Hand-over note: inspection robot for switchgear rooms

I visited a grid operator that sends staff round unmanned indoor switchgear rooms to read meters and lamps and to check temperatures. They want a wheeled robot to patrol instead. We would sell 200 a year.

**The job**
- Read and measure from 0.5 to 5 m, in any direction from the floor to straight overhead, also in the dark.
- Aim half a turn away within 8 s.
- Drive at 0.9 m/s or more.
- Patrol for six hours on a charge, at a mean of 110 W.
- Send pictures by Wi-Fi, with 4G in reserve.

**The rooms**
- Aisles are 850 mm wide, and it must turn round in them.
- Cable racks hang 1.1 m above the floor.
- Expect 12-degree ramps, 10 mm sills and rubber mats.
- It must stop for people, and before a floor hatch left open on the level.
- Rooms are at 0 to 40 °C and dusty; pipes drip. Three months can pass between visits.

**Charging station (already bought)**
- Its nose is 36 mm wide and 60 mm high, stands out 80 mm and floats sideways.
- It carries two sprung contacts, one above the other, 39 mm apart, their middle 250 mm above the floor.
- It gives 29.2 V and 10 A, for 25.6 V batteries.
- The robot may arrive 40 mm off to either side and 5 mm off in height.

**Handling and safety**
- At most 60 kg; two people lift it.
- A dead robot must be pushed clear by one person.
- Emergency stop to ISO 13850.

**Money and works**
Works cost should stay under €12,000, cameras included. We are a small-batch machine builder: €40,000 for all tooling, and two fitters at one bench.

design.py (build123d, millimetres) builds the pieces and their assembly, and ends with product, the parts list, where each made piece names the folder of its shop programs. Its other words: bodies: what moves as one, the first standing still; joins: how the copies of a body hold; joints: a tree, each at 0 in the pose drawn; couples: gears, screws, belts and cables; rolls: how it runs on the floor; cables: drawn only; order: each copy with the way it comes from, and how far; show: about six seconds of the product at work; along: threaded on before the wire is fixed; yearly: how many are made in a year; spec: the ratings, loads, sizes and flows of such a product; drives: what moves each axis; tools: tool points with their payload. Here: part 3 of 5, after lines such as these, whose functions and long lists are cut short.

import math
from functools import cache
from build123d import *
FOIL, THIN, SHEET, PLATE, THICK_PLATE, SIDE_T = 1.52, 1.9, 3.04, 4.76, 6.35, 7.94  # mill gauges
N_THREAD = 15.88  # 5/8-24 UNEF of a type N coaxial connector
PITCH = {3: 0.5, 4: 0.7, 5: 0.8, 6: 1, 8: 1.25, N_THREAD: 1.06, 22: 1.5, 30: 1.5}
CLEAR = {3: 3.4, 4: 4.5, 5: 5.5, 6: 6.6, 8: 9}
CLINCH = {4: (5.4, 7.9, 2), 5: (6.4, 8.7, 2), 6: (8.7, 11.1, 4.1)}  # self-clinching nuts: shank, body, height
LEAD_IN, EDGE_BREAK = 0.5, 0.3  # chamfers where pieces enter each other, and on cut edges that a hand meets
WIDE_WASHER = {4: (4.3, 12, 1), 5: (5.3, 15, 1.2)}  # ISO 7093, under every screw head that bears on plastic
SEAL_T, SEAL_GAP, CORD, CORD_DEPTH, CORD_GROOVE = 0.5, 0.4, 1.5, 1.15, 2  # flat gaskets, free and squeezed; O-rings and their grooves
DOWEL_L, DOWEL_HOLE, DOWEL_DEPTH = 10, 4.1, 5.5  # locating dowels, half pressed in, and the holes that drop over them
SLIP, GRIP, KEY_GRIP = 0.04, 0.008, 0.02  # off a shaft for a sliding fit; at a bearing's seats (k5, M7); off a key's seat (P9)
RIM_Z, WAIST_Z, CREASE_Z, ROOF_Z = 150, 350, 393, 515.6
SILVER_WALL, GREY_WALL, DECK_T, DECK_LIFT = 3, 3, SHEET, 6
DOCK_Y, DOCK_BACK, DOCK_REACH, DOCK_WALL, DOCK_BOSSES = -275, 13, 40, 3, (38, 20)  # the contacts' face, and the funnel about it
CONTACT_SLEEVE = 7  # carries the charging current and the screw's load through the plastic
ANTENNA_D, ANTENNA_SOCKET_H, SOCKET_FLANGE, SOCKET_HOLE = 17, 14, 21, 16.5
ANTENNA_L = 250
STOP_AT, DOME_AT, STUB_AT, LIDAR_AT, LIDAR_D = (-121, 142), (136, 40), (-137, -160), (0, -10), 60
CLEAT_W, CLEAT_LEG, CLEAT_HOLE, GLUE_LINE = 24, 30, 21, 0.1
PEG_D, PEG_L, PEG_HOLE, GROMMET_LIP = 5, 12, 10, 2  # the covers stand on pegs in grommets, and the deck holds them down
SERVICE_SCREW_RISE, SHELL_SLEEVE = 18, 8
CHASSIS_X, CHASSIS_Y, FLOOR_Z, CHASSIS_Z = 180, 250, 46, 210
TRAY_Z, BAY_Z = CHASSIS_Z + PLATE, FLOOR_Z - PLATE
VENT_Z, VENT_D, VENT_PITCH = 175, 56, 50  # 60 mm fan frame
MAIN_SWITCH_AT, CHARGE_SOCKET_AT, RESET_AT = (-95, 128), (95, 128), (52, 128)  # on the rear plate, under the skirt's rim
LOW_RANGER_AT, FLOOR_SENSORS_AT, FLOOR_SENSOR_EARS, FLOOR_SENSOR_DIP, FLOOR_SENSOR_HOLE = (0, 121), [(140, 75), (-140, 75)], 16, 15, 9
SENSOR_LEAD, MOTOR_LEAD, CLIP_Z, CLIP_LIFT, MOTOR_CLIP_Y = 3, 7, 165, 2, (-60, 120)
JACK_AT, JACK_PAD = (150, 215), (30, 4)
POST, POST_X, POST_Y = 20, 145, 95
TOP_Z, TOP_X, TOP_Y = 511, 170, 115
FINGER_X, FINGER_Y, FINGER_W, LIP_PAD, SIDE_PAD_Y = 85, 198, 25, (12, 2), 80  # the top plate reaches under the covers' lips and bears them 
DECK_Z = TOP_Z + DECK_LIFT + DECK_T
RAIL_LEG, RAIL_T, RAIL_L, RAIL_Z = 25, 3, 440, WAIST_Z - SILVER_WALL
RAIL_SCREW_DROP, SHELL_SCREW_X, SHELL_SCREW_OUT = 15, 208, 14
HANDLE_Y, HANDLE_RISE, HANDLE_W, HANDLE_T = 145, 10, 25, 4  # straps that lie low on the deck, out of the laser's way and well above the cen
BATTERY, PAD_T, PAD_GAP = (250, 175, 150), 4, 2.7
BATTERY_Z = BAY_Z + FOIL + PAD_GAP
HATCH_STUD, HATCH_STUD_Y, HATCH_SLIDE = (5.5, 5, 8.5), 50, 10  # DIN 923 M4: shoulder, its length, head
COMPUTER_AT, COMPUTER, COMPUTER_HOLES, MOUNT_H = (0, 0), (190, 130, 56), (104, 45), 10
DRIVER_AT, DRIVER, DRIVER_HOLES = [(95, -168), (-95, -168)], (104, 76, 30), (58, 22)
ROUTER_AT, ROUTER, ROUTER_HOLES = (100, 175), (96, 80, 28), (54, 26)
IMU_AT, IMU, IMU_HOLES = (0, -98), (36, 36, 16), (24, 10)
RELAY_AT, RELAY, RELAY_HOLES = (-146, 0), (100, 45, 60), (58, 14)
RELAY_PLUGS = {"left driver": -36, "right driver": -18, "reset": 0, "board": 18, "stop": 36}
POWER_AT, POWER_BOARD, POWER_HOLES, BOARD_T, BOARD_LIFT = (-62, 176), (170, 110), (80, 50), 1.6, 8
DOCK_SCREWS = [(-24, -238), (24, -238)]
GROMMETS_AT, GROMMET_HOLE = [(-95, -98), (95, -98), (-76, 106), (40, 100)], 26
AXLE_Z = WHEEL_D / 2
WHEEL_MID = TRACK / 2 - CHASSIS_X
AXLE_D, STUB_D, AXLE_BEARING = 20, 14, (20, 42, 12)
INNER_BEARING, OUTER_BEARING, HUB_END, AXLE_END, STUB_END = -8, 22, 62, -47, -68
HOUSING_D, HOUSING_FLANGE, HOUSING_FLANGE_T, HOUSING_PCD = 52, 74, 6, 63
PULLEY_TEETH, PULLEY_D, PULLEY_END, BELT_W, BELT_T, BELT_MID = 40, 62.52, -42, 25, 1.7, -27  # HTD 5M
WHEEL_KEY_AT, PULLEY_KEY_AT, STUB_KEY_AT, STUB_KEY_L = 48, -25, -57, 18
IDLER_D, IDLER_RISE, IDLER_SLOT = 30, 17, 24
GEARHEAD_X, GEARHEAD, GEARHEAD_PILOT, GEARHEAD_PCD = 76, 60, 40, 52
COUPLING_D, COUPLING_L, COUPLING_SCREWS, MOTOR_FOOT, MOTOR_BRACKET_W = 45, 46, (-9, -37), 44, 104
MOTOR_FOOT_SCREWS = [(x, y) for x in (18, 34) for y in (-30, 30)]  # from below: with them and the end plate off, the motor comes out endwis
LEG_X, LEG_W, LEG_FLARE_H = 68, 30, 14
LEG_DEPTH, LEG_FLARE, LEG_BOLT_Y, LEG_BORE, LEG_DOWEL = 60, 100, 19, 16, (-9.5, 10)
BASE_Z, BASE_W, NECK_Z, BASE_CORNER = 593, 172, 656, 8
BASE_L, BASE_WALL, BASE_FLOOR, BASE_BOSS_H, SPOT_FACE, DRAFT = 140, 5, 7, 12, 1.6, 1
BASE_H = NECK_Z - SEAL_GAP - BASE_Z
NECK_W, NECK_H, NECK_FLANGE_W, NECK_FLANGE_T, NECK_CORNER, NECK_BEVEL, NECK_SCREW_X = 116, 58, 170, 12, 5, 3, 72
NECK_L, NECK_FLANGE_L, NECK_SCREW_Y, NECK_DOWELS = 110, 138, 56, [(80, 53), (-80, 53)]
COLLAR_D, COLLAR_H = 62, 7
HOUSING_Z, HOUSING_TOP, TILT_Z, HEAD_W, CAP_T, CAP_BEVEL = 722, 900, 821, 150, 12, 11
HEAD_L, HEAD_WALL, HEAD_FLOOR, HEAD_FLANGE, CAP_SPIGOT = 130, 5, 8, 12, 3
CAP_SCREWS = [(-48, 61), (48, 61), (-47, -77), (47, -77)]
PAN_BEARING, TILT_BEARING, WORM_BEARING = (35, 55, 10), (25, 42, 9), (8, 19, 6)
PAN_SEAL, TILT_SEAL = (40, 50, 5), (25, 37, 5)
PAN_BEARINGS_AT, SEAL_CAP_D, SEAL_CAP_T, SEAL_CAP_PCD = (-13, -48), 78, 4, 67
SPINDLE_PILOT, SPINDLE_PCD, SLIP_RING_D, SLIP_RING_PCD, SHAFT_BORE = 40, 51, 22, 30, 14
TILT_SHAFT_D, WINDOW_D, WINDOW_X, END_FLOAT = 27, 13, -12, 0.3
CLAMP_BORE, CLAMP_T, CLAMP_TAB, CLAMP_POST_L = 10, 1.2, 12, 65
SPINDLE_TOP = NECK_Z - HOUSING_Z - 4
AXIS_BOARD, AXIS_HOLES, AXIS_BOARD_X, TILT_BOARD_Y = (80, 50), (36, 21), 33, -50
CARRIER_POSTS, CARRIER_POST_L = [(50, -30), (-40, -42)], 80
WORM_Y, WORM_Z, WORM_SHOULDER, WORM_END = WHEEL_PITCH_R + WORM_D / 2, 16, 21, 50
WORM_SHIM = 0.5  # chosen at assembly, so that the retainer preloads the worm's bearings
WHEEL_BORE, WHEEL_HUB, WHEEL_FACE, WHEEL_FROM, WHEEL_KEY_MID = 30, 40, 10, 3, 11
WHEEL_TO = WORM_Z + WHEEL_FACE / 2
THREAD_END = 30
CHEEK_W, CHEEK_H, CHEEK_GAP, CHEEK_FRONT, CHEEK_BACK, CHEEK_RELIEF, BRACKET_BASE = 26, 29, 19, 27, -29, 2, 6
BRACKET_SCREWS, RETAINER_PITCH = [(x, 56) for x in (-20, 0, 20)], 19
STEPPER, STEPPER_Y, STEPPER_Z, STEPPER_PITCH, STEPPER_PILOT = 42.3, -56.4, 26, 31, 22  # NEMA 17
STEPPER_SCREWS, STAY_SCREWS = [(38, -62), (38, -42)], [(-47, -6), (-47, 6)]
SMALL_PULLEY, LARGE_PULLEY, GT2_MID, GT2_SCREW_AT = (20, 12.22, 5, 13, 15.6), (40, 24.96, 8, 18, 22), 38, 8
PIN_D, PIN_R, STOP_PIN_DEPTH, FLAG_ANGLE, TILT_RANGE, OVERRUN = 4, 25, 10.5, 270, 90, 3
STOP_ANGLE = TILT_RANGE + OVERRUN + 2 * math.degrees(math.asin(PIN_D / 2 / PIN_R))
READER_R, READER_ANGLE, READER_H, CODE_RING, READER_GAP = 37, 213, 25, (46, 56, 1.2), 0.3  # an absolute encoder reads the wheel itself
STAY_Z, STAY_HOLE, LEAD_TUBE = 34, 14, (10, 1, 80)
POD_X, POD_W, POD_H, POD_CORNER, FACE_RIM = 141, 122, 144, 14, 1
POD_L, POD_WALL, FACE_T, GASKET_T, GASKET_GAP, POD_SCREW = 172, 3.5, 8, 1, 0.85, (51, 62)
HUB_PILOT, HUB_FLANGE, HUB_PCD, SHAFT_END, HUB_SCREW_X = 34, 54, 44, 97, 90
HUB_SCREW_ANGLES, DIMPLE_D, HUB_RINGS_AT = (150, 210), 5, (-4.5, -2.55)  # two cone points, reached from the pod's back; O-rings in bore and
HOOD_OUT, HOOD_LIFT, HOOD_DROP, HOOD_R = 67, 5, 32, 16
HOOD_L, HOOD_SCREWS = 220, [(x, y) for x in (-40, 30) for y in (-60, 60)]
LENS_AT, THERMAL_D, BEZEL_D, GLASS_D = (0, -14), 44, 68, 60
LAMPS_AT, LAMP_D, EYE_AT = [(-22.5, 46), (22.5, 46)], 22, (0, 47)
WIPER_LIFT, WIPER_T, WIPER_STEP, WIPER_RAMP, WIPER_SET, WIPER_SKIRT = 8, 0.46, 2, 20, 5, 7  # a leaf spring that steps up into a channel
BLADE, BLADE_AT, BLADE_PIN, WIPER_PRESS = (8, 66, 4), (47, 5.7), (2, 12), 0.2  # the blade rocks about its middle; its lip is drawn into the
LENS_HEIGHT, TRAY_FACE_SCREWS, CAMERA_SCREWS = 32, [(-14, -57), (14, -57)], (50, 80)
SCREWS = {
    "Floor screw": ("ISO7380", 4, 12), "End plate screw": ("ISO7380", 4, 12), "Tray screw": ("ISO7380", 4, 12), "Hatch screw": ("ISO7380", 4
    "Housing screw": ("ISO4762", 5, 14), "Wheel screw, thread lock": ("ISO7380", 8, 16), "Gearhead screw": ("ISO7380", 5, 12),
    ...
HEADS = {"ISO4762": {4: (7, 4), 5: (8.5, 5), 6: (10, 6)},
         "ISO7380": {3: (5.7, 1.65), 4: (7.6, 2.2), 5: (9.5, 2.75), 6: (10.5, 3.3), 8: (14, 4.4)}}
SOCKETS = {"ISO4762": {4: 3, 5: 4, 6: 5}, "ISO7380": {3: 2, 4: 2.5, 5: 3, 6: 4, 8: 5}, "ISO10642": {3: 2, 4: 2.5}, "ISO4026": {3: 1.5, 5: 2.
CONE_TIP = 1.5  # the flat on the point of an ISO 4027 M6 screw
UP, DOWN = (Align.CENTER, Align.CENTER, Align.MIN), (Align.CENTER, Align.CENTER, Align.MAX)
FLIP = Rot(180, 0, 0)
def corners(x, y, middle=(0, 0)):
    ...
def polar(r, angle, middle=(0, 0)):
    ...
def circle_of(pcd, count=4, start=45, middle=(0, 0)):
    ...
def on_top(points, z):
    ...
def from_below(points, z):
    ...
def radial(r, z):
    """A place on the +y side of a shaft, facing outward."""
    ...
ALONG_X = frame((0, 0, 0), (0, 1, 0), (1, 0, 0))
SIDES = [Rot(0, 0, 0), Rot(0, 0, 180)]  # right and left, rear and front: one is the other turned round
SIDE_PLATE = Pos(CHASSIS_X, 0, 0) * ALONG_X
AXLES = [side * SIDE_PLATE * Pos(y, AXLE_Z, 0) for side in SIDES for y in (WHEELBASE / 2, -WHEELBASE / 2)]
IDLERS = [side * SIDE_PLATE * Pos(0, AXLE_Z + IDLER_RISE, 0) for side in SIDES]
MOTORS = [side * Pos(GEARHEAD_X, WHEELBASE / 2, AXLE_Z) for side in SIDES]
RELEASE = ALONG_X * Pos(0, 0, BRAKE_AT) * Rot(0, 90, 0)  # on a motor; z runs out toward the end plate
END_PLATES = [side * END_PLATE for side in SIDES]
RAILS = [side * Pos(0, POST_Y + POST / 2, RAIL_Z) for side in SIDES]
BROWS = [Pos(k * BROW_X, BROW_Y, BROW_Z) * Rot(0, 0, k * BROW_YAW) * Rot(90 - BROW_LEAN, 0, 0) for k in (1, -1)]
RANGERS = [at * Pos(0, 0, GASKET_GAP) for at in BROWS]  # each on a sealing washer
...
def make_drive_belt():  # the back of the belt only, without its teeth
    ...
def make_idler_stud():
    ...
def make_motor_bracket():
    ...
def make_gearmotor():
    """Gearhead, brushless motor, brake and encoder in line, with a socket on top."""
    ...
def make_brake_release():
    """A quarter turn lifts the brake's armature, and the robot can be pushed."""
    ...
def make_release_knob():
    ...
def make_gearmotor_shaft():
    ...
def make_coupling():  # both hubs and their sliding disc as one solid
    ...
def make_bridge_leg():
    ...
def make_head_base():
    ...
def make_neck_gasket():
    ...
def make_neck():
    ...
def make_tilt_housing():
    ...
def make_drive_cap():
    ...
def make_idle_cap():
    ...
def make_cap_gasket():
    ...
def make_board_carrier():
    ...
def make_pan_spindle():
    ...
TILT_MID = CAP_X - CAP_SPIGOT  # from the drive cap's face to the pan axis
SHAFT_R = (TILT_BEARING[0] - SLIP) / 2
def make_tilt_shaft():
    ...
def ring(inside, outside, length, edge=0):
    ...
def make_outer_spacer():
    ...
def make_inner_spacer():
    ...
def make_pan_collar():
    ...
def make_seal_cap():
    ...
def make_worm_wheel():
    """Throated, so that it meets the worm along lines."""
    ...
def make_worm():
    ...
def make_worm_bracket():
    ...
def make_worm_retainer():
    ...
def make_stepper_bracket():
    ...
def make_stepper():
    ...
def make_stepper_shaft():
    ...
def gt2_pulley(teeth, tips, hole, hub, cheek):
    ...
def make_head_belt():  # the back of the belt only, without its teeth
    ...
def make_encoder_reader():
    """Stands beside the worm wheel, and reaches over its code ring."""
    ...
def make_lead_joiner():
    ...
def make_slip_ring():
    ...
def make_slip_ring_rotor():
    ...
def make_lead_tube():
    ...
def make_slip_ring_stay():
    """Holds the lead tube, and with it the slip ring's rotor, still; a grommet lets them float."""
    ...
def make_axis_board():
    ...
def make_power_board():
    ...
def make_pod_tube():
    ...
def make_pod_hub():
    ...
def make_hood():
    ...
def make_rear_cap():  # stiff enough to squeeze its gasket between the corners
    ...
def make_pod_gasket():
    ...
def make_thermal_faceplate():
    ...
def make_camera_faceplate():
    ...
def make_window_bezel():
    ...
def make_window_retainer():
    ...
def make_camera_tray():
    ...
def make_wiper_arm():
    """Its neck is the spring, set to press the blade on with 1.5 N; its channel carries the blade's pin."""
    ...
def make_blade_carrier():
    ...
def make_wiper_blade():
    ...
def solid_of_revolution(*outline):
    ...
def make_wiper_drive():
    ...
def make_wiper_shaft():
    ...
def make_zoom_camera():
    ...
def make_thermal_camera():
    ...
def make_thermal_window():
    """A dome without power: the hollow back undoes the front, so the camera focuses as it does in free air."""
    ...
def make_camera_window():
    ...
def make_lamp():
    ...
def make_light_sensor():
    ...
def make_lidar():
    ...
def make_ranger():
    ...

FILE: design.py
def make_status_dome():
    with BuildPart() as dome:
        revolve(half_section((0, -24), (22, -24), (22, 0), (64, 0), (64, 5), (62, 6), (55, 47), (0, 47)), Axis.Z)
        fillet(dome.edges().group_by(Axis.Z)[-1], 24)
    return dome.part


def make_stop_switch():
    return solid_of_revolution((0, -42), (21, -42), (21, -14), (22, -14), (22, 0), (29, 0), (29, 4, 1), (22, 4), (22, 11), (12.2, 11), (12.2, -4), (0, -4))


def make_stop_button():
    with BuildPart() as button:
        revolve(half_section((0, 0), (12, 0), (12, 15), (24, 15), (27, 19), (27, 31), (0, 31)), Axis.Z)
        fillet(button.edges().group_by(Axis.Z)[-1], 3)
    return button.part


def make_main_switch():
    with BuildPart() as switch:
        revolve(half_section((0, -28), (22, -28), (22, 0), (34, 0), (34, 5, 1), (0, 5)), Axis.Z)
        with Locations((0, 0, 5)):
            Box(8, 30, 14, align=UP)
    return switch.part


def make_reset_button():
    return solid_of_revolution((0, -28), (22, -28), (22, 0), (29, 0), (29, 5, 1), (21, 5), (21, 3.5), (0, 3.5))


def make_charge_socket():  # with its cap on
    return solid_of_revolution((0, -24), (22, -24), (22, 0), (30, 0), (30, 3), (24, 3), (24, 5), (27, 5), (27, 16, 1.5), (0, 16))


def make_floor_sensor():
    slant = 20 * math.tan(math.radians(FLOOR_SENSOR_DIP))
    with BuildPart() as sensor:
        with BuildSketch(Plane.YZ):
            Polygon((-10, 0), (10, 0), (10, 12 + slant), (-10, 12), align=None)
        extrude(amount=12, both=True)
        with BuildSketch():
            SlotCenterToCenter(2 * FLOOR_SENSOR_EARS, 9)
            with Locations((FLOOR_SENSOR_EARS, 0), (-FLOOR_SENSOR_EARS, 0)):
                Circle(CLEAR[3] / 2, mode=Mode.SUBTRACT)
        extrude(amount=3)
        Cylinder(FLOOR_SENSOR_HOLE / 2 - 0.3, PLATE + 1, align=DOWN)  # its lead's rubber sleeve
    return sensor.part


def make_handle():  # as it lies; pulled, the strap slides out of its ends and makes room for the hand
    end, foot = FINGER_X + 12, FINGER_X - 15
    flat = foot - 2 * HANDLE_RISE
    with BuildPart() as handle:
        line = [(-end, 0), (-foot, 0), (-flat, HANDLE_RISE), (flat, HANDLE_RISE), (foot, 0), (end, 0)]
        extrude(bent_section(Plane.XZ, line, HANDLE_T), amount=HANDLE_W / 2, both=True)
        with Locations(*on_top([(FINGER_X, 0), (-FINGER_X, 0)], HANDLE_T)):
            bore(CLEAR[5], HANDLE_T)
    return handle.part


def make_hatch_stud():
    shoulder, length, head = HATCH_STUD
    with BuildPart() as stud:
        revolve(half_section((0, -6), (4, -6, LEAD_IN), (4, 0), (shoulder, 0), (shoulder, length), (head, length), (head, length + 2.4, LEAD_IN), (0, length + 2.4)), Axis.Z)
        with Locations((0, 0, length + 2.4)):
            Box(head, 1.2, 1.2, align=DOWN, mode=Mode.SUBTRACT)
    return stud.part


def make_cover_peg():  # its knurled collar is clinched into the cleat
    collar, head = PEG_D + 0.08, PEG_D + 2
    return solid_of_revolution((0, FOIL + 0.6), (head, FOIL + 0.6), (head, FOIL), (collar, FOIL), (collar, 0), (PEG_D, 0), (PEG_D, FOIL - PEG_L, 1.2), (0, FOIL - PEG_L))


def make_peg_grommet():  # its barb snaps under the shell's flange
    grip, lip = PEG_D - 0.3, PEG_HOLE + 3
    return solid_of_revolution((grip, GROMMET_LIP, LEAD_IN), (lip, GROMMET_LIP), (lip, 0), (PEG_HOLE, 0), (PEG_HOLE, -SILVER_WALL), (PEG_HOLE + 1.4, -SILVER_WALL),
                               (PEG_HOLE - 1, -SILVER_WALL - 3), (grip, -SILVER_WALL - 3))


def make_rubber_foot(d, high):
    return solid_of_revolution((0, 0), (d, 0), (0.84 * d, -high), (0, -high))


def make_antenna_socket():
    top = ANTENNA_SOCKET_H + 8
    return solid_of_revolution((0, -14), (N_THREAD, -14), (N_THREAD, 0), (SOCKET_FLANGE, 0), (SOCKET_FLANGE, 6, 1), (ANTENNA_D + 1, 6),
                               (ANTENNA_D + 1, ANTENNA_SOCKET_H), (N_THREAD, ANTENNA_SOCKET_H), (N_THREAD, top), (0, top))


def make_antenna():
    with BuildPart() as antenna:
        revolve(half_section((N_THREAD, 0), (ANTENNA_D + 3, 0), (ANTENNA_D + 3, 13), (ANTENNA_D + 1, 15), (ANTENNA_D + 1, 45), (ANTENNA_D, 48),
                             (ANTENNA_D - 1, ANTENNA_L), (0, ANTENNA_L), (0, 10), (N_THREAD, 10)), Axis.Z)
        fillet(antenna.edges().group_by(Axis.Z)[-1], 5)
    return antenna.part


def make_stub_antenna():
    with BuildPart() as stub:
        revolve(half_section((0, -12), (8, -12), (8, 0), (13, 0), (13, 4, 1), (0, 4)), Axis.Z)
        with Locations(Pos(0, 0, 3) * Rot(0, -27, 0)):
            Cylinder(4, 43, align=UP)
    return stub.part


def make_battery():
    with BuildPart() as battery:
        Box(*BATTERY, align=UP)
        fillet(battery.edges(), 4)
        with Locations((-75, BATTERY[1] / 2 + 4, 110)):
            Box(36, 8, 16)
    return battery.part


def flanged_case(size, holes, sockets=()):
    """An electronic unit on a base with four holes; sockets are (x, side) on its faces toward +y and -y."""
    with BuildPart() as case:
        Box(*size, align=UP)
        fillet(case.edges().filter_by(Axis.Z), 3)
        Box(2 * holes[0] + 11, size[1] - 6, 3, align=UP)
        with Locations(*on_top(corners(*holes), 3)):
            bore(CLEAR[4], 3)
        for x, k in sockets:
            with Locations((x, k * (size[1] / 2 + 2), size[2] / 2)):
                Box(14, 4, 10)
    return case.part


def make_computer():
    with BuildPart() as computer:
        add(flanged_case(COMPUTER, COMPUTER_HOLES, [(x, k) for x in (-50, -30, 0, 30, 50) for k in (1, -1)]))
        with Locations((0, 0, COMPUTER[2])), GridLocations(12, 0, 14, 1):
            Box(7, COMPUTER[1], 10, align=DOWN, mode=Mode.SUBTRACT)
    return computer.part


def make_safety_relay():
    with BuildPart() as relay:
        add(flanged_case(RELAY, RELAY_HOLES))
        with Locations(*[(x, 0, RELAY[2]) for x in RELAY_PLUGS.values()]):
            Box(10, 24, 4, align=UP)
    return relay.part


def make_rubber_mount():
    return solid_of_revolution((0, -6), (4, -6), (4, 0), (15, 0), (15, MOUNT_H), (4, MOUNT_H), (4, MOUNT_H - 6.5), (0, MOUNT_H - 6.5))


def make_fan():
    with BuildPart() as fan:
        with BuildSketch():
            RectangleRounded(60, 60, 4)
            Circle(VENT_D / 2, mode=Mode.SUBTRACT)
            with Locations(*corners(VENT_PITCH / 2, VENT_PITCH / 2)):
                Circle(CLEAR[4] / 2, mode=Mode.SUBTRACT)
        extrude(amount=25)
        Cylinder(13, 23, align=UP)
        with Locations((0, 0, 12)), PolarLocations(20, 7):
            Box(18, 1.5, 18, rotation=(40, 0, 0))
    return fan.part


def make_fan_filter():
    with BuildPart() as mat:
        with BuildSketch():
            RectangleRounded(70, 70, 4)
            with Locations(*corners(VENT_PITCH / 2, VENT_PITCH / 2)):
                Circle(3, mode=Mode.SUBTRACT)
        extrude(amount=5)
    return mat.part


def make_speaker():
    with BuildPart() as speaker:
        with BuildSketch():
            RectangleRounded(60, 60, 4)
            with Locations(*corners(VENT_PITCH / 2, VENT_PITCH / 2)):
                Circle(CLEAR[4] / 2, mode=Mode.SUBTRACT)
        extrude(amount=3)
        revolve(half_section((0, 3), (56, 3), (36, 14), (36, 24), (0, 24)), Axis.Z)
        Cone(25, 8, 9, align=UP, mode=Mode.SUBTRACT)
    return speaker.part


def make_grommet(hole, inside, panel):
    return solid_of_revolution((inside, 2), (hole + 3, 2), (hole + 3, 0), (hole, 0), (hole, -panel), (hole + 3, -panel), (hole + 3, -panel - 2), (inside, -panel - 2))


def make_cable_bush(hole, length):  # a barb grips the hole
    return solid_of_revolution((hole - 2, 1.5), (hole + 3, 1.5), (hole + 3, 0), (hole, 0), (hole, -3), (hole + 0.5, -3), (hole - 1, -length), (hole - 2, -length))


def make_standoff(length):
    with BuildPart() as post:
        with BuildSketch():
            RegularPolygon(3.5, 6, major_radius=False)
        extrude(amount=length)
        Cylinder(2, 6, align=DOWN)
        with Locations((0, 0, length)):
            bore(4, 8)
    return post.part


def make_cable_clamp(d, rise):  # a P-clip, drawn closed
    with BuildPart() as clamp:
        with BuildSketch(Plane.XZ):
            with Locations((-CLAMP_TAB, 0)):
                Rectangle(CLAMP_TAB + 5, 2 * CLAMP_T, align=Align.MIN)
            with Locations((-CLAMP_TAB, rise)):
                Circle(d / 2 + CLAMP_T)
                Circle(d / 2, mode=Mode.SUBTRACT)
        extrude(amount=5, both=True)
        with Locations((0, 0, 2 * CLAMP_T)):
            bore(CLEAR[4], 2 * CLAMP_T)
    return clamp.part


def make_ring_terminal():
    with BuildPart() as terminal:
        add(ring(4.3, 9, 0.8))
        with Locations((8, 0, 0)):
            Box(9, 5, 0.8, align=UP)
            with Locations((3, 0, 0)):
                Box(7, 5, 5, align=UP)
    return terminal.part


# ================================================================ standard parts
@cache
def make_screw(standard, d, length):
    tip = [(0, -length), (d, -length, 0.12 * d)]
    with BuildPart() as screw:
        if standard == "ISO4026":
            top = 0
            revolve(half_section(*tip, (d, 0), (0, 0)), Axis.Z)
        elif standard == "ISO4027":
            top = 0
            revolve(half_section((0, -length), (d, -length, (d - CONE_TIP) / 2), (d, 0), (0, 0)), Axis.Z)
        elif standard == "ISO10642":
            top = 0
            revolve(half_section(*tip, (d, -0.62 * d), (2.24 * d, 0), (0, 0)), Axis.Z)
        else:
            head, top = HEADS[standard][d]
            crown = [(head, top, 0.08 * d)] if standard == "ISO4762" else [(head, 0.15 * top), (0.85 * head, 0.55 * top), (0.55 * head, top)]
            revolve(half_section(*tip, (d, 0), (head, 0), *crown, (0, top)), Axis.Z)
        with BuildSketch(Plane.XY.offset(top)):
            RegularPolygon(SOCKETS[standard][d] / 2, 6, major_radius=False)
        extrude(amount=-0.42 * d, mode=Mode.SUBTRACT)
    return screw.part


def screws(name, places):
    return [at * make_screw(*SCREWS[name]) for at in places]


def within(frames, places):
    return [outer * at for outer in frames for at in places]


def make_nut(d, flats, high):
    with BuildPart() as nut:
        with BuildSketch():
            RegularPolygon(flats / 2, 6, major_radius=False)
            Circle(d / 2, mode=Mode.SUBTRACT)
        extrude(amount=high)
    return nut.part


def make_dome_nut():
    with BuildPart() as nut:
        add(make_nut(4, 7, 3.2))
        revolve(half_section((4, 3.2), (6.6, 3.2), (6.6, 5.5), (5, 7.2), (2, 8), (0, 8), (0, 4.8), (4, 4.8)), Axis.Z)
    return nut.part


def make_slotted_nut(d, outside, high):
    with BuildPart() as nut:
        add(ring(d, outside, high))
        with PolarLocations(outside / 2, 4):
            Box(3, 5, high, align=UP, mode=Mode.SUBTRACT)
    return nut.part

def make_clinch_nut(d):
    shank, body, high = CLINCH[d]
    return solid_of_revolution((d, -0.9), (shank, -0.9), (shank, 0), (body, 0), (body, high), (d, high))


def bearing_rings(inside, outside, width):
    race = inside + 0.32 * (outside - inside)
    return (solid_of_revolution((inside, 0, LEAD_IN), (race, 0), (race, width), (inside, width, LEAD_IN)),
            solid_of_revolution((race + 0.1, 0.3), (outside - 0.32 * (outside - inside), 0.3), (outside - 0.32 * (outside - inside), 0), (outside, 0, LEAD_IN),
                                (outside, width, LEAD_IN), (outside - 0.32 * (outside - inside), width),
                                (outside - 0.32 * (outside - inside), width - 0.3), (race + 0.1, width - 0.3)))


def make_lip_seal(inside, outside, width):  # keeps grease in, and dust and drips out
    case = outside + 0.2  # its rubber case grips the bore
    return solid_of_revolution((case, 0, LEAD_IN), (case, width, LEAD_IN), (outside - 3, width), (outside - 3, 1.5), (inside + 3, 1.5), (inside + 2, width - 1),
                               (inside - 0.3, width - 1.5), (inside + 1, 0))


def make_o_ring(inside, cord):
    with BuildPart() as seal:
        Torus((inside + cord) / 2, cord / 2)
    return seal.part


def make_circlip(inside, outside, thickness):
    with BuildPart() as clip:
        add(ring(inside, outside, thickness))
        Box(outside, inside / 4, thickness, align=(Align.MIN, Align.CENTER, Align.MIN), mode=Mode.SUBTRACT)
    return clip.part


def make_key(d, width, length):
    with BuildPart() as key:
        with BuildSketch(Plane.YZ.offset(d / 2 - 0.6 * width)):
            SlotOverall(length, width, rotation=90)
        extrude(amount=width)
    return key.part


def make_dowel(length, d=PIN_D):
    return solid_of_revolution((0, 0), (d, 0, d / 10), (d, length, d / 10), (0, length))


if __name__ == "__main__":
    axle_inner, axle_outer = bearing_rings(*AXLE_BEARING)
    pan_inner, pan_outer = bearing_rings(*PAN_BEARING)
    tilt_inner, tilt_outer = bearing_rings(*TILT_BEARING)
    worm_inner, worm_outer = bearing_rings(*WORM_BEARING)
    axle_seats = within(AXLES, [Pos(0, 0, INNER_BEARING), Pos(0, 0, OUTER_BEARING)])
    couplings = within(AXLES[::2], [Pos(0, 0, AXLE_END - 0.5)])
    pan_seats = [PAN * Pos(0, 0, z) for z in PAN_BEARINGS_AT]
    tilt_seats = within(CAPS, [Pos(0, 0, -TILT_BEARING[2])])
    worm_seats = within(DRIVES, [WORM * Pos(0, 0, -WORM_SHOULDER - WORM_BEARING[2]), WORM * Pos(0, 0, WORM_SHOULDER)])
    motor_pulleys = within(DRIVES, [STEPPER_FACE * Pos(0, 0, GT2_MID - CHEEK_FRONT)])
    worm_pulleys = within(DRIVES, [WORM * Pos(0, 0, GT2_MID)])
    rear, front = END_PLATES
    rear_fittings = within([rear], on_top([MAIN_SWITCH_AT, CHARGE_SOCKET_AT, RESET_AT], PLATE))
    low_rangers = within(END_PLATES, on_top([LOW_RANGER_AT], PLATE))
    side_plates = [side * SIDE_PLATE for side in SIDES]
    sensor_clips = within(END_PLATES, [Pos(x, z) * SIDES[x > 0] * FLIP for x, z in SENSOR_CLIP_SCREWS])
    motor_clips = within(side_plates[1:], [at * Rot(0, 0, -90) for at in from_below(MOTOR_CLIP_SCREWS, -SIDE_T)])
    cover_screws = within(COVER_BRACKETS, [Pos(-CLEAT_HOLE, 0, -SILVER_WALL) * FLIP]) + SERVICE_SCREWS
    hub_screw_top = SHAFT_R - (DIMPLE_D - CONE_TIP) / 2 + SCREWS["Hub set screw, thread lock"][2]
    seal_cap = PAN * Pos(0, 0, -NECK_H) * FLIP
    slip_ring = PAN * Pos(0, 0, SPINDLE_TOP)
    deck = Pos(0, 0, DECK_Z)
    inside_faces = within(FACES, [Pos(0, 0, -FACE_T)])
    lenses = within(inside_faces, [Pos(*LENS_AT, 0)])
    dock_bosses = within([DOCK], from_below(corners(*DOCK_BOSSES), -DOCK_BACK))
    contact_backs = within(CONTACTS, [Pos(0, 0, -DOCK_BACK) * FLIP])
    panel_nut, thin_nut = make_slotted_nut(22, 29, 5), make_nut(8, 13, 4)
    side_plate, axle_housing, rim, tyre = make_side_plate(), make_axle_housing(), make_wheel_rim(), make_tyre()
    worm, worm_wheel, worm_bracket = make_worm(), make_worm_wheel(), make_worm_bracket()

    assembly = Compound(children=[
        Pos(0, 0, FLOOR_Z) * make_floor_plate(),  # Floor plate-1
        *[at * make_rubber_foot(*JACK_PAD) for at in on_top(corners(*JACK_AT), BAY_Z)],  # Jacking pad
        *[at * make_hatch_stud() for at in from_below(HATCH_STUDS, BAY_Z)],  # Hatch stud
        *[at * side_plate for at in side_plates],  # Side plate
        front * make_front_plate(),  # Front plate-1
        rear * make_rear_plate(),  # Rear plate-1
        *screws("Floor screw", from_below(FLOOR_SCREWS, FLOOR_Z - PLATE)),  # Floor screw
        *screws("End plate screw", within([rear, front], on_top(END_SCREWS, PLATE))),  # End plate screw
        rear * Pos(0, VENT_Z, 0) * FLIP * make_fan(),  # Fan-1
        rear * Pos(0, VENT_Z, PLATE) * make_fan_filter(),  # Fan filter-1
        *screws("Fan screw", within([rear], from_below(VENT_SCREWS, -25))),  # Fan screw
        front * Pos(0, VENT_Z, 0) * FLIP * make_speaker(),  # Speaker-1
        *screws("Speaker screw", within([front], from_below(VENT_SCREWS, -3))),  # Speaker screw
        rear_fittings[0] * make_main_switch(),  # Main switch-1
        rear_fittings[1] * make_charge_socket(),  # Charge socket-1
        rear_fittings[2] * make_reset_button(),  # Reset button-1
        *[at * Pos(0, 0, -PLATE) * FLIP * panel_nut for at in rear_fittings],  # Switch nut
        *[at * make_floor_sensor() for at in within(END_PLATES, on_top(FLOOR_SENSORS_AT, PLATE))],  # Floor sensor
        *screws("Floor sensor screw", within(END_PLATES, on_top(FLOOR_SENSOR_SCREWS, PLATE + 3))),  # Floor sensor screw
        *[at * make_cable_clamp(SENSOR_LEAD, CLIP_LIFT + SENSOR_LEAD / 2) for at in sensor_clips],  # End cable clamp
        *[at * make_cable_clamp(MOTOR_LEAD, CLIP_LIFT + MOTOR_LEAD / 2) for at in motor_clips],  # Side cable clamp
        *screws("Clip screw", within(sensor_clips + motor_clips, [Pos(0, 0, 2 * CLAMP_T)])),  # Clip screw

        *[at * make_drive_axle() for at in AXLES[::2]],  # Drive axle
        *[at * make_idle_axle() for at in AXLES[1::2]],  # Idle axle
        *[at * axle_housing for at in AXLES],  # Axle housing
        *[at * axle_inner for at in axle_seats],  # Axle bearing inner ring
        *[at * axle_outer for at in axle_seats],  # Axle bearing outer ring
        *[at * Pos(0, 0, OUTER_BEARING + AXLE_BEARING[2] + 0.15) * make_circlip(37.5, 44.5, 1.75) for at in AXLES],  # Housing circlip
        *[at * make_key(AXLE_D, 6, 20) for at in within(AXLES, [Pos(0, 0, WHEEL_KEY_AT), Pos(0, 0, PULLEY_KEY_AT)])],  # Axle key
        *[at * Pos(0, 0, STUB_KEY_AT) * make_key(STUB_D, 5, STUB_KEY_L) for at in AXLES[::2]],  # Coupling key
        *screws("Housing screw", within(AXLES, on_top(circle_of(HOUSING_PCD), HOUSING_FLANGE_T))),  # Housing screw
        *[at * make_drive_pulley() for at in AXLES[::2]],  # Drive pulley
        *[at * make_idle_pulley() for at in AXLES[1::2]],  # Idle pulley
        *screws("Drive pulley screw, thread lock", within(AXLES, [radial((AXLE_D - SLIP) / 2 + 12, BELT_MID)])),  # Drive pulley screw, thread lock
        *[at * rim for at in AXLES],  # Wheel rim
        *[at * Pos(0, 0, WHEEL_MID) * tyre for at in AXLES],  # Tyre
        *[at * Pos(0, 0, HUB_END) * ring(8.4, 30, 3) for at in AXLES],  # Wheel washer
        *screws("Wheel screw, thread lock", within(AXLES, [Pos(0, 0, HUB_END + 3)])),  # Wheel screw, thread lock
        *[side * SIDE_PLATE * Pos(0, AXLE_Z, BELT_MID) * make_drive_belt() for side in SIDES],  # Drive belt
        *[at * make_idler_stud() for at in IDLERS],  # Idler stud
        *[at * Pos(0, 0, BELT_MID - 14) * ring(10.1, IDLER_D, 28, LEAD_IN) for at in IDLERS],  # Idler roller
        *[at * ring(8.4, 16, 1.6) for at in IDLERS],  # Idler washer
        *[at * Pos(0, 0, 1.6) * make_nut(8, 13, 9.2) for at in IDLERS],  # Idler nut
        *[at * make_motor_bracket() for at in MOTORS],  # Motor bracket
        *[at * ALONG_X * make_gearmotor() for at in MOTORS],  # Gearmotor
        *[at * ALONG_X * make_gearmotor_shaft() for at in MOTORS],  # Gearmotor shaft
        *[at * RELEASE * make_brake_release() for at in MOTORS],  # Brake release
        *[at * RELEASE * make_release_knob() for at in MOTORS],  # Release knob
        *[at * make_coupling() for at in couplings],  # Coupling
        *screws("Coupling screw, thread lock", within(couplings, [radial((STUB_D - SLIP) / 2 + 12, z) for z in COUPLING_SCREWS])),  # Coupling screw, thread lock
        *screws("Gearhead screw", within([at * ALONG_X for at in MOTORS], on_top(circle_of(GEARHEAD_PCD), SHEET))),  # Gearhead screw
        *[at * make_clinch_nut(5) for at in within(MOTORS, on_top(MOTOR_FOOT_SCREWS, FLOOR_Z + SHEET - AXLE_Z))],  # Motor foot nut
        *screws("Motor foot screw, thread lock", within(MOTORS, from_below(MOTOR_FOOT_SCREWS, BAY_Z - AXLE_Z))),  # Motor foot screw, thread lock

        Pos(0, 0, BAY_Z) * make_battery_hatch(),  # Battery hatch-1
        *screws("Hatch screw", from_below(HATCH_SCREWS, BAY_Z - PLATE)),  # Hatch screw
        Pos(0, 0, BAY_Z) * make_battery_bay(),  # Battery bay-1
        *screws("Bay screw", on_top(BAY_SCREWS, BAY_Z + FOIL)),  # Bay screw
        *[Pos(x, 0, BAY_Z + FOIL) * make_battery_pad() for x in (-85, 85)],  # Battery pad
        Pos(0, 0, BATTERY_Z + BATTERY[2] + PAD_GAP - PAD_T) * make_battery_pad(),  # Battery pad-3
        Pos(0, 0, BATTERY_Z) * make_battery(),  # Battery-1
        Pos(0, 0, BAY_Z + FOIL) * make_battery_strap(),  # Battery strap-1
        *screws("Strap screw", on_top(STRAP_SCREWS, BAY_Z + 2 * FOIL)),  # Strap screw

        Pos(0, 0, TRAY_Z) * make_tray(),  # Tray-1
        *screws("Tray screw", on_top(TRAY_SCREWS, TRAY_Z)),  # Tray screw
        *[at * make_grommet(GROMMET_HOLE, GROMMET_HOLE - 5, PLATE) for at in on_top(GROMMETS_AT, TRAY_Z)],  # Grommet
        *[at * make_rubber_mount() for at in on_top(corners(*COMPUTER_HOLES, COMPUTER_AT), TRAY_Z)],  # Rubber mount
        Pos(*COMPUTER_AT, TRAY_Z + MOUNT_H) * make_computer(),  # Computer-1
        *screws("Computer screw", on_top(corners(*COMPUTER_HOLES, COMPUTER_AT), TRAY_Z + MOUNT_H + 3)),  # Computer screw
        *[at * flanged_case(DRIVER, DRIVER_HOLES, [(-30, 1), (0, 1), (30, 1), (0, -1)]) for at in on_top(DRIVER_AT, TRAY_Z)],  # Servo driver
        Pos(*ROUTER_AT, TRAY_Z) * flanged_case(ROUTER, ROUTER_HOLES, [(x, k) for x in (-32, -11, 11, 32) for k in (1, -1)]),  # Router-1
        Pos(*IMU_AT, TRAY_Z) * flanged_case(IMU, IMU_HOLES, [(0, -1)]),  # Inertial unit-1
        SAFETY_RELAY * make_safety_relay(),  # Safety relay-1
        *screws("Unit screw", on_top(UNIT_SCREWS, TRAY_Z + 3)),  # Unit screw
        *[at * ring(3.2, 6, BOARD_LIFT) for at in on_top(POWER_SCREWS, TRAY_Z)],  # Power board spacer
        Pos(*POWER_AT, TRAY_Z + BOARD_LIFT) * make_power_board(),  # Power board-1
        *screws("Power board screw", on_top(POWER_SCREWS, TRAY_Z + BOARD_LIFT + BOARD_T)),  # Power board screw
        *[Pos(x, y, TRAY_Z) * SIDES[y < 0] * make_post() for x, y in POSTS],  # Post
        *screws("Post foot screw", from_below(POSTS, CHASSIS_Z)),  # Post foot screw
        *[at * make_shell_rail() for at in RAILS],  # Shell rail
        *screws("Rail screw", within(RAILS, [Pos(k * POST_X, RAIL_T, -RAIL_SCREW_DROP) * Rot(-90, 0, 0) for k in (1, -1)])),  # Rail screw
        *[at * make_clinch_nut(5) for at in within(RAILS, from_below([(k * SHELL_SCREW_X, SHELL_SCREW_OUT) for k in (1, -1)], -RAIL_T))],  # Rail nut
        Pos(0, 0, TOP_Z) * make_top_plate(),  # Top plate-1
        *screws("Post top screw", on_top(POSTS, TOP_Z)),  # Post top screw
        *[at * make_clinch_nut(6) for at in from_below(LEG_BOLTS, TOP_Z - THICK_PLATE)],  # Bridge nut
        *[at * make_cable_bush(LEG_BORE, 6) for at in from_below([LIDAR_AT, (LEG_X, 0)], TOP_Z - THICK_PLATE)],  # Plate bush
        *[at * make_rubber_foot(*LIP_PAD) for at in from_below(LIP_PADS, TOP_Z)],  # Lip pad
        Pos(0, 0, TOP_Z) * make_bridge_seal(),  # Bridge seal-1
        Pos(*LIDAR_AT, TOP_Z) * make_lidar(),  # Lidar-1
        *screws("Lidar screw", within([Pos(*LIDAR_AT, 0)], from_below(LIDAR_SCREWS, TOP_Z - THICK_PLATE))),  # Lidar screw
        DOCK * make_dock_funnel(),  # Dock funnel-1
        *[at * solid_of_revolution((3, 0), (4, 0), (4, -4), (3, -4)) for at in dock_bosses],  # Funnel insert
        Pos(0, 0, TRAY_Z) * make_dock_bracket(),  # Dock bracket-1
        *screws("Dock screw", on_top(DOCK_SCREWS, TRAY_Z + SHEET)),  # Dock screw
        *[at * make_charging_contact() for at in CONTACTS],  # Charging contact
        *[at * FLIP * ring(4.3, CONTACT_SLEEVE, DOCK_WALL) for at in contact_backs],  # Contact sleeve
        *[at * Rot(0, 0, -90) * make_ring_terminal() for at in contact_backs],  # Ring terminal
        *screws("Contact screw", within(contact_backs, [Pos(0, 0, 0.8)])),  # Contact screw
        *screws("Funnel screw", within(dock_bosses, [Pos(0, 0, SHEET)])),  # Funnel screw

        make_silver_shell(),  # Silver shell-1
        *[at * ring(5.3, SHELL_SLEEVE, SILVER_WALL) for at in on_top(SHELL_SCREWS, RAIL_Z)],  # Shell sleeve
        *[at * ring(*WIDE_WASHER[5]) for at in on_top(SHELL_SCREWS, WAIST_Z)],  # Shell washer
        *screws("Shell screw", on_top(SHELL_SCREWS, WAIST_Z + WIDE_WASHER[5][2])),  # Shell screw
        make_right_cover(),  # Right cover-1
        make_left_cover(),  # Left cover-1
        make_end_cover(),  # End cover-1
        SIDES[1] * make_service_cover(),  # Service cover-1
        *[side * make_right_seam_seal() for side in SIDES],  # Right seam seal
        *[side * make_left_seam_seal() for side in SIDES],  # Left seam seal
        badge_place() * make_badge(),  # Badge-1
        *[at * make_cover_cleat() for at in CLEATS],  # Cover cleat
        *[at * Pos(-CLEAT_HOLE, 0, 0) * make_cover_peg() for at in CLEATS],  # Cover peg
        *[at * Pos(-CLEAT_HOLE, 0, -GROMMET_LIP) * make_peg_grommet() for at in CLEATS],  # Peg grommet
        *[at * make_cover_bracket() for at in COVER_BRACKETS],  # Cover bracket
        *[at * make_clinch_nut(4) for at in within(COVER_BRACKETS, [Pos(-CLEAT_HOLE, 0, FOIL), BRACKET_FACE * Pos(0, 0, -FOIL) * FLIP])],  # Bracket nut
        *[at * ring(*WIDE_WASHER[4]) for at in cover_screws],  # Cover washer
        *screws("Cover screw", within(cover_screws, [Pos(0, 0, WIDE_WASHER[4][2])])),  # Cover screw
        *[at * make_ranger() for at in RANGERS + low_rangers],  # Ultrasonic ranger
        *[at * ring(22.2, 34, GASKET_T) for at in BROWS],  # Ranger seal
        *[at * FLIP * panel_nut for at in within(BROWS, [Pos(0, 0, -GREY_WALL)]) + within(low_rangers, [Pos(0, 0, -PLATE)])],  # Ranger nut
        *[at * make_antenna_socket() for at in MOUNDS],  # Antenna socket
        *[at * Pos(0, 0, -GREY_WALL) * FLIP * make_slotted_nut(N_THREAD, SOCKET_FLANGE, 4) for at in MOUNDS],  # Socket nut
        *[at * Pos(0, 0, ANTENNA_SOCKET_H) * make_antenna() for at in MOUNDS],  # Antenna
        deck * make_deck(),  # Deck-1
        deck * Pos(0, 0, -DECK_T) * make_deck_gasket(),  # Deck gasket-1
        *[at * ring(3.2, 10, DECK_LIFT) for at in on_top(DECK_SCREWS, TOP_Z)],  # Deck spacer
        *screws("Deck screw", on_top(DECK_SCREWS, DECK_Z)),  # Deck screw
        *[at * ring(5.3, 10, DECK_LIFT) for at in on_top(HANDLE_SCREWS, TOP_Z)],  # Handle spacer
        *[at * make_handle() for at in on_top([(0, HANDLE_Y), (0, -HANDLE_Y)], DECK_Z)],  # Handle
        *screws("Handle screw", on_top(HANDLE_SCREWS, DECK_Z + HANDLE_T)),  # Handle screw
        deck * Pos(*STOP_AT, 0) * make_stop_switch(),  # Emergency stop switch-1
        deck * Pos(*STOP_AT, 0) * make_stop_button(),  # Emergency stop button-1
        deck * Pos(*DOME_AT, 0) * make_status_dome(),  # Status dome-1
        *[deck * at * panel_nut for at in from_below([STOP_AT, DOME_AT], -DECK_T)],  # Deck nut
        deck * Pos(*STUB_AT, 0) * make_stub_antenna(),  # Stub antenna-1
        deck * Pos(*STUB_AT, -DECK_T) * FLIP * thin_nut,  # Antenna nut-1

        *[side * Pos(LEG_X, 0, TOP_Z) * make_bridge_leg() for side in SIDES],  # Bridge leg
        *[Pos(*at, z - DOWEL_L / 2) * make_dowel(DOWEL_L) for at in LEG_DOWELS for z in (TOP_Z, BASE_Z)],  # Leg dowel
        Pos(0, 0, BASE_Z) * make_head_base(),  # Head base-1
        *[at * make_dowel(DOWEL_L) for at in on_top(NECK_DOWELS, BASE_Z + BASE_H - DOWEL_L / 2)],  # Neck dowel
        Pos(0, 0, BASE_Z + BASE_H) * make_neck_gasket(),  # Neck gasket-1
        *[at * make_lead_joiner() for at in JOINERS],  # Lead joiner
        *screws("Bridge bolt", on_top(LEG_BOLTS, BASE_Z + BASE_FLOOR - SPOT_FACE)),  # Bridge bolt
        *[at * make_axis_board() for at in (PAN_BOARD, TILT_BOARD)],  # Axis board
        *screws("Pan board screw", within([PAN_BOARD], on_top(corners(*AXIS_HOLES), BOARD_T))),  # Pan board screw
        *screws("Tilt board screw", within([TILT_BOARD], on_top(corners(*AXIS_HOLES), BOARD_T))),  # Tilt board screw
        *[TILT_BOARD * at * ring(3.2, 6, BOARD_LIFT) for at in on_top(corners(*AXIS_HOLES), -BOARD_LIFT)],  # Tilt board spacer
        PAN * make_neck(),  # Neck-1
        *[at * ring(6.4, 12, 1.6) for at in on_top(NECK_SCREWS, NECK_Z + NECK_FLANGE_T)],  # Neck washer
        *screws("Neck screw", on_top(NECK_SCREWS, NECK_Z + NECK_FLANGE_T + 1.6)),  # Neck screw
        *[at * pan_inner for at in pan_seats],  # Pan bearing inner ring
        *[at * pan_outer for at in pan_seats],  # Pan bearing outer ring
        pan_seats[1] * Pos(0, 0, PAN_BEARING[2]) * make_outer_spacer(),  # Outer spacer-1
        pan_seats[1] * Pos(0, 0, PAN_BEARING[2]) * make_inner_spacer(),  # Inner spacer-1
        pan_seats[0] * Pos(0, 0, PAN_BEARING[2]) * make_pan_collar(),  # Pan collar-1
        seal_cap * make_seal_cap(),  # Seal cap-1
        seal_cap * FLIP * make_lip_seal(*PAN_SEAL),  # Pan seal-1
        *screws("Seal cap screw", within([seal_cap], on_top(circle_of(SEAL_CAP_PCD), 0))),  # Seal cap screw
        PAN * make_pan_spindle(),  # Pan spindle-1
        *screws("Spindle screw, thread lock", within([PAN], on_top(circle_of(SPINDLE_PCD, 6, 0), NECK_Z - HOUSING_Z + COLLAR_H - 4.2))),  # Spindle screw, thread lock
        slip_ring * make_slip_ring(),  # Slip ring-1
        slip_ring * Pos(0, 0, 16) * make_slip_ring_rotor(),  # Slip ring rotor-1
        *screws("Slip ring screw", within([slip_ring], from_below(circle_of(SLIP_RING_PCD, 3, 0), -2.4))),  # Slip ring screw
        slip_ring * Pos(0, 0, 28) * make_lead_tube(),  # Lead tube-1
        PAN * make_slip_ring_stay(),  # Slip ring stay-1
        PAN * Pos(0, 0, STAY_Z + FOIL) * make_grommet(STAY_HOLE, LEAD_TUBE[0] - 0.4, FOIL),  # Stay grommet-1
        *screws("Stay screw", within([PAN], on_top(STAY_SCREWS, FOIL))),  # Stay screw

        *[at * worm_wheel for at in DRIVES],  # Worm wheel
        *[at * Pos(0, 0, WHEEL_KEY_MID) * make_key(WHEEL_BORE, 6, 12) for at in DRIVES],  # Worm wheel key
        *[at * Pos(0, 0, WHEEL_TO) * make_slotted_nut(WHEEL_BORE, 45, 7) for at in DRIVES],  # Locknut
        TILT * Pos(*polar(PIN_R, FLAG_ANGLE), 4) * make_dowel(16),  # Flag pin-1
        *[at * Pos(0, 0, WHEEL_TO) * ring(*CODE_RING) for at in DRIVES],  # Code ring
        *[at * WORM * worm for at in DRIVES],  # Worm
        *[at * worm_inner for at in worm_seats],  # Worm bearing inner ring
        *[at * worm_outer for at in worm_seats],  # Worm bearing outer ring
        *[at * Pos(0, 0, -WORM_SHIM) * ring(13, WORM_BEARING[1] - 0.1, WORM_SHIM) for at in worm_seats[::2]],  # Worm shim
        *[at * worm_bracket for at in DRIVES],  # Worm bracket
        *screws("Worm bracket screw", within(DRIVES, on_top(BRACKET_SCREWS, BRACKET_BASE))),  # Worm bracket screw
        *[at * WORM * Pos(0, 0, CHEEK_FRONT) * make_worm_retainer() for at in DRIVES],  # Worm retainer
        *screws("Worm retainer screw", within([at * WORM for at in DRIVES], on_top(corners(RETAINER_PITCH / 2, RETAINER_PITCH / 2), CHEEK_FRONT + THIN))),  # Worm retainer screw
        *[at * make_stepper_bracket() for at in DRIVES],  # Stepper bracket
        *screws("Stepper bracket screw", within(DRIVES, on_top(STEPPER_SCREWS, THIN))),  # Stepper bracket screw
        *[at * STEPPER_FACE * make_stepper() for at in DRIVES],  # Stepper
        *[at * STEPPER_FACE * make_stepper_shaft() for at in DRIVES],  # Stepper shaft
        *screws("Stepper screw", within([at * STEPPER_FACE for at in DRIVES], on_top(corners(STEPPER_PITCH / 2, STEPPER_PITCH / 2), THIN))),  # Stepper screw
        *[at * gt2_pulley(*SMALL_PULLEY) for at in motor_pulleys],  # Motor pulley
        *[at * gt2_pulley(*LARGE_PULLEY) for at in worm_pulleys],  # Worm pulley
        *screws("Motor pulley screw, thread lock", within(motor_pulleys, [radial(6, GT2_SCREW_AT)])),  # Motor pulley screw, thread lock
        *screws("Worm pulley screw, thread lock", within(worm_pulleys, [radial(8.5, GT2_SCREW_AT)])),  # Worm pulley screw, thread lock
        *[at * make_head_belt() for at in worm_pulleys],  # Head belt
        *[at * READER * make_encoder_reader() for at in DRIVES],  # Encoder reader
        *screws("Reader screw", within([at * READER for at in DRIVES], on_top([(0, 5), (0, -5)], READER_H))),  # Reader screw

        Pos(0, 0, TILT_Z) * make_tilt_housing(),  # Tilt housing-1
        CAPS[0] * make_drive_cap(),  # Drive cap-1
        CAPS[1] * make_idle_cap(),  # Idle cap-1
        *[at * Pos(0, 0, -CAP_SPIGOT) * make_cap_gasket() for at in CAPS],  # Cap gasket
        *screws("Cap screw", within(CAPS, from_below(CAP_SCREWS, 4.5 - CAP_SPIGOT - CAP_T))),  # Cap screw
        *[TILT * Pos(*polar(PIN_R, FLAG_ANGLE + k * STOP_ANGLE), -STOP_PIN_DEPTH) * make_dowel(20) for k in (1, -1)],  # Stop pin
        *[at * tilt_inner for at in tilt_seats],  # Tilt bearing inner ring
        *[at * tilt_outer for at in tilt_seats],  # Tilt bearing outer ring
        *[at * Pos(0, 0, -CAP_SPIGOT - CAP_T) * make_lip_seal(*TILT_SEAL) for at in CAPS],  # Tilt seal
        TILT * make_tilt_shaft(),  # Tilt shaft-1
        Pos(WINDOW_X, -TILT_SHAFT_D / 2, TILT_Z) * Rot(90, 0, 0) * make_cable_bush(WINDOW_D, 6),  # Shaft bush-1
        TILT * Pos(*CLAMP_POST, 0) * make_standoff(CLAMP_POST_L),  # Clamp post-1
        TILT * Pos(*CLAMP_POST, CLAMP_POST_L) * make_cable_clamp(CLAMP_BORE, TILT_MID - WINDOW_X - CLAMP_POST_L),  # Cable clamp-1
        *screws("Clamp screw", [TILT * Pos(*CLAMP_POST, CLAMP_POST_L + 2 * CLAMP_T)]),  # Clamp screw
        *[TILT * at * make_standoff(CARRIER_POST_L) for at in on_top(CARRIER_POSTS, 0)],  # Carrier post
        CARRIER * make_board_carrier(),  # Board carrier-1
        *screws("Carrier screw", within([CARRIER], on_top(CARRIER_POSTS, SHEET))),  # Carrier screw

        *[at * make_pod_tube() for at in PODS],  # Pod tube

        *[at * make_pod_hub() for at in HUBS],  # Pod hub
        *[at * Pos(0, 0, HUB_RINGS_AT[0]) * make_o_ring(TILT_BEARING[0], CORD) for at in HUBS],  # Shaft O-ring
        *[at * Pos(0, 0, HUB_RINGS_AT[1]) * make_o_ring(HUB_PILOT - 2 * CORD, CORD) for at in HUBS],  # Hub O-ring
        *screws("Hub screw", within(HUBS, from_below(circle_of(HUB_PCD, start=0), -POD_WALL))),  # Hub screw
        *screws("Hub set screw, thread lock", within(HUBS, [Pos(0, 0, HUB_SCREW_Z) * at * Pos(0, 0, hub_screw_top) for at in HUB_SCREWS])),  # Hub set screw, thread lock
        *[at * make_hood() for at in PODS],  # Hood
        *[at * ring(3.2, 8, HOOD_LIFT) for at in within(PODS, on_top(HOOD_SCREWS, POD_H / 2))],  # Hood spacer
        *screws("Hood screw", within(PODS, on_top(HOOD_SCREWS, POD_H / 2 + HOOD_LIFT + FOIL))),  # Hood screw
        *[at * FLIP * make_pod_gasket() for at in inside_faces + BACKS],  # Pod gasket
        *[at * make_rear_cap() for at in BACKS],  # Rear cap
        *screws("Rear cap screw", within(BACKS, on_top(corners(*POD_SCREW), THICK_PLATE))),  # Rear cap screw
        CAMERA_FACE * make_camera_faceplate(),  # Camera faceplate-1
        THERMAL_FACE * make_thermal_faceplate(),  # Thermal faceplate-1
        *screws("Face screw", within(FACES, on_top(corners(*POD_SCREW), 0))),  # Face screw
        *[at * make_camera_tray() for at in inside_faces],  # Camera tray
        *screws("Camera tray screw", within(inside_faces, from_below(TRAY_FACE_SCREWS, -THIN))),  # Camera tray screw
        lenses[0] * make_zoom_camera(),  # Zoom camera-1
        lenses[1] * make_thermal_camera(),  # Thermal camera-1
        *screws("Camera screw", within(lenses, [Pos(0, -LENS_HEIGHT - THIN, -back) * Rot(90, 0, 0) for back in CAMERA_SCREWS])),  # Camera screw
        CAMERA_FACE * Pos(*LENS_AT, 0) * make_window_bezel(),  # Window bezel-1
        CAMERA_FACE * Pos(*LENS_AT, 0) * make_camera_window(),  # Camera window-1
        *[CAMERA_FACE * at * make_lamp() for at in on_top(LAMPS_AT, 0)],  # Lamp
        lenses[1] * make_thermal_window(),  # Thermal window-1
        lenses[1] * Pos(0, 0, 3.6) * make_o_ring(47, 1.5),  # Window O-ring-1
        lenses[1] * make_window_retainer(),  # Window retainer-1
        *screws("Window screw", within(inside_faces[1:], from_below(WINDOW_SCREWS, -2))),  # Window screw
        THERMAL_FACE * Pos(*EYE_AT, 0) * make_light_sensor(),  # Light sensor-1
        WIPER * Pos(0, 0, -FACE_T) * make_wiper_drive(),  # Wiper drive-1
        WIPER * Pos(0, 0, 0.6 - FACE_T) * make_o_ring(10, 1.5),  # Wiper O-ring-1
        *screws("Wiper drive screw, thread lock", within([WIPER], from_below(WIPER_SCREWS, -FACE_T - 2))),  # Wiper drive screw, thread lock
        WIPER_ARM * make_wiper_shaft(),  # Wiper shaft-1
        WIPER_ARM * make_wiper_arm(),  # Wiper arm-1
        WIPER_BLADE * make_blade_carrier(),  # Blade carrier-1
        WIPER_BLADE * Pos(-BLADE_PIN[1] / 2, 0, 0) * Rot(0, 90, 0) * make_dowel(*BLADE_PIN[::-1]),  # Blade pin-1
        WIPER_BLADE * make_wiper_blade(),  # Wiper blade-1
        WIPER_ARM * Pos(0, 0, WIPER_LIFT + WIPER_T) * ring(4.3, 9, 0.8),  # Wiper washer-1
        WIPER_ARM * Pos(0, 0, WIPER_LIFT + WIPER_T + 0.8) * make_dome_nut(),  # Wiper nut, thread lock-1
    ])


# ================================================================ the product
def some(piece, each=1, unit=0):
    """The names of one unit's copies of a piece."""
    return [f"{piece}-{unit * each + k + 1}" for k in range(each)]


def one_each(unit, *pieces):
    return [f"{piece}-{unit + 1}" for piece in pieces]


def spot(at, x=0, y=0, z=0):
    return [round(v, 3) for v in (at * Pos(x, y, z)).position]


def heading(at, x=0, y=0, z=0):
    return [round(v, 4) for v in (at * Pos(x, y, z)).position - at.position]


def made(name, material, finish, **more):
    return {name: {"folder": name.lower().replace(" ", "_"), "material": material, "finish": finish, **more}}


def bought(name, sold_as, finish=None, grams=None, **more):
    return {name: {"bought": sold_as, **({"finish": finish} if finish else {}), **({"grams": grams} if grams else {}), **more}}


def thread(d, start, end, male=False):
    return {"male": male, "d": d, "pitch": PITCH[d], "from": list(start), "to": list(end)}


def holes(d, points, top, bottom):
    return [thread(d, (*p, top), (*p, bottom)) for p in points]


def stem(d, top, bottom):
    return [thread(d, (0, 0, top), (0, 0, bottom), male=True)]


PLATE_AL, SHEET_AL, PROFILE_AL, CAST_AL = "aluminium 6061-T6", "aluminium 5052-H32", "aluminium 6063-T6", "aluminium A356"
GREY, SILVER, WHITE, PALE = "#5c5868 paint", "#bcbcb4 paint", "#e2dfd8 paint", "#b4b3ac paint"
BLACK, BARE = "#141416 paint", "aluminium"
GEARMOTOR = ("brushless servo gearmotor 24 V 200 W, output 14 N m at 120 rpm from a 25:1 planetary gearbox, encoder, "
             "spring-applied brake 10 N m at the output, with monitored hand release")
ENCODER_UNIT = "absolute magnetic ring encoder 46 x 56, 17 bit, SSI, 5 V"
STEPPER_UNIT = "NEMA 17 stepper motor 42 x 40, 0.45 N m 1.2 A, with encoder"
WIPER_UNIT = "wiper servo gearmotor 12 V 3 W 0.3 N m, with potentiometer and park switch"
IDLER_UNIT = "belt idler roller 30 x 28 on two sealed ball bearings, M8 stud"
SLIP_RING_UNIT = "capsule slip ring 22 mm, 18 ways, 2 A a way, with Ethernet, camera leads with 1.25 mm plugs, board leads with JST PH 6 plugs"
STOP_UNIT = "emergency stop button 22 mm, latching, 2 NC contacts 24 V 3 A"
CAMERA_THREADS = [thread(3, (0, -LENS_HEIGHT, -back), (0, 6 - LENS_HEIGHT, -back)) for back in CAMERA_SCREWS]

PIECES = {
    **made("Silver shell", "ABS", SILVER), **made("Right cover", "ABS", GREY), **made("Left cover", "ABS", GREY),
    **made("End cover", "ABS", GREY), **made("Service cover", "ABS", GREY), **made("Deck", SHEET_AL, GREY), **made("Badge", "PA12", "#9c9aa6 paint"),
    **made("Deck gasket", "foam", "black foam"), **made("Bridge seal", "foam", "black foam"), **made("Cover cleat", SHEET_AL, BARE), **made("Cover bracket", SHEET_AL, BARE),
    **made("Dock funnel", "ABS", "#141416 plastic"), **made("Dock bracket", "mild steel S235", "zinc steel"), **made("Charging contact", "copper", "nickel"),
    **made("Floor plate", PLATE_AL, BLACK), **made("Side plate", PLATE_AL, BLACK), **made("Front plate", PLATE_AL, BLACK),
    **made("Rear plate", PLATE_AL, BLACK), **made("Battery hatch", PLATE_AL, BLACK), **made("Tray", PLATE_AL, BARE), **made("Post", PLATE_AL, BARE),
    **made("Shell rail", PROFILE_AL, BARE), **made("Top plate", PLATE_AL, BARE), **made("Battery bay", SHEET_AL, BARE),
    **made("Battery strap", SHEET_AL, BARE), **made("Battery pad", "foam", "black foam"),
    **made("Drive axle", "steel C45", "blackened steel"), **made("Idle axle", "steel C45", "blackened steel"),
    **made("Axle housing", PLATE_AL, BARE), **made("Wheel rim", PLATE_AL, BARE), **made("Motor bracket", "mild steel S235", "zinc steel"),
    **made("Bridge leg", PLATE_AL, PALE), **made("Head base", CAST_AL, PALE), **made("Neck", PLATE_AL, WHITE),
    **made("Tilt housing", CAST_AL, WHITE), **made("Drive cap", PLATE_AL, WHITE), **made("Idle cap", PLATE_AL, WHITE),
    **made("Pan spindle", "stainless steel 303", "stainless steel", threads=stem(30, THREAD_END, WHEEL_TO + 0.65)),
    **made("Tilt shaft", "stainless steel 303", "stainless steel", threads=stem(30, THREAD_END, WHEEL_TO + 0.65)),
    **made("Outer spacer", PLATE_AL, BARE), **made("Inner spacer", PLATE_AL, BARE), **made("Pan collar", PLATE_AL, BARE),
    **made("Seal cap", PLATE_AL, BARE), **made("Board carrier", SHEET_AL, BARE), **made("Worm", "alloy steel 42CrMo4", "steel"),
    **made("Worm bracket", PLATE_AL, BARE), **made("Worm retainer", SHEET_AL, BARE), **made("Stepper bracket", "steel DC01", "zinc steel"),
    **made("Lead tube", PROFILE_AL, BARE), **made("Slip ring stay", SHEET_AL, BARE),
    **made("Axis board", "FR4", "green"), **made("Power board", "FR4", "green"),
    **made("Pod tube", PROFILE_AL, WHITE), **made("Pod hub", PLATE_AL, BARE), **made("Hood", SHEET_AL, PALE),
    **made("Rear cap", PLATE_AL, WHITE), **made("Pod gasket", "rubber EPDM", "black rubber"),
    **made("Neck gasket", "rubber EPDM", "black rubber"), **made("Cap gasket", "rubber EPDM", "black rubber"),
    **made("Camera faceplate", PLATE_AL, BLACK), **made("Thermal faceplate", PLATE_AL, BLACK), **made("Window bezel", PLATE_AL, BARE),
    **made("Window retainer", "acetal (POM)", "black plastic"), **made("Camera tray", "steel DC01", "zinc steel"),
    **made("Wiper arm", "stainless spring steel 301", "stainless steel"), **made("Blade carrier", PLATE_AL, BARE),

    **{name: {"bought": f"{standard} M{d}x{length}"} for name, (standard, d, length) in SCREWS.items()},
    **bought("Face screw", "ISO10642 M4x20", "blackened steel"),
    **bought("Hub set screw, thread lock", "cone-point set screw ISO 4027 M6 x 16", "steel", material="steel C45", threads=stem(6, 0, -13.5)),
    **bought("Gearmotor", GEARMOTOR, "black paint", 2515, threads=holes(5, circle_of(GEARHEAD_PCD), 0, -11)),
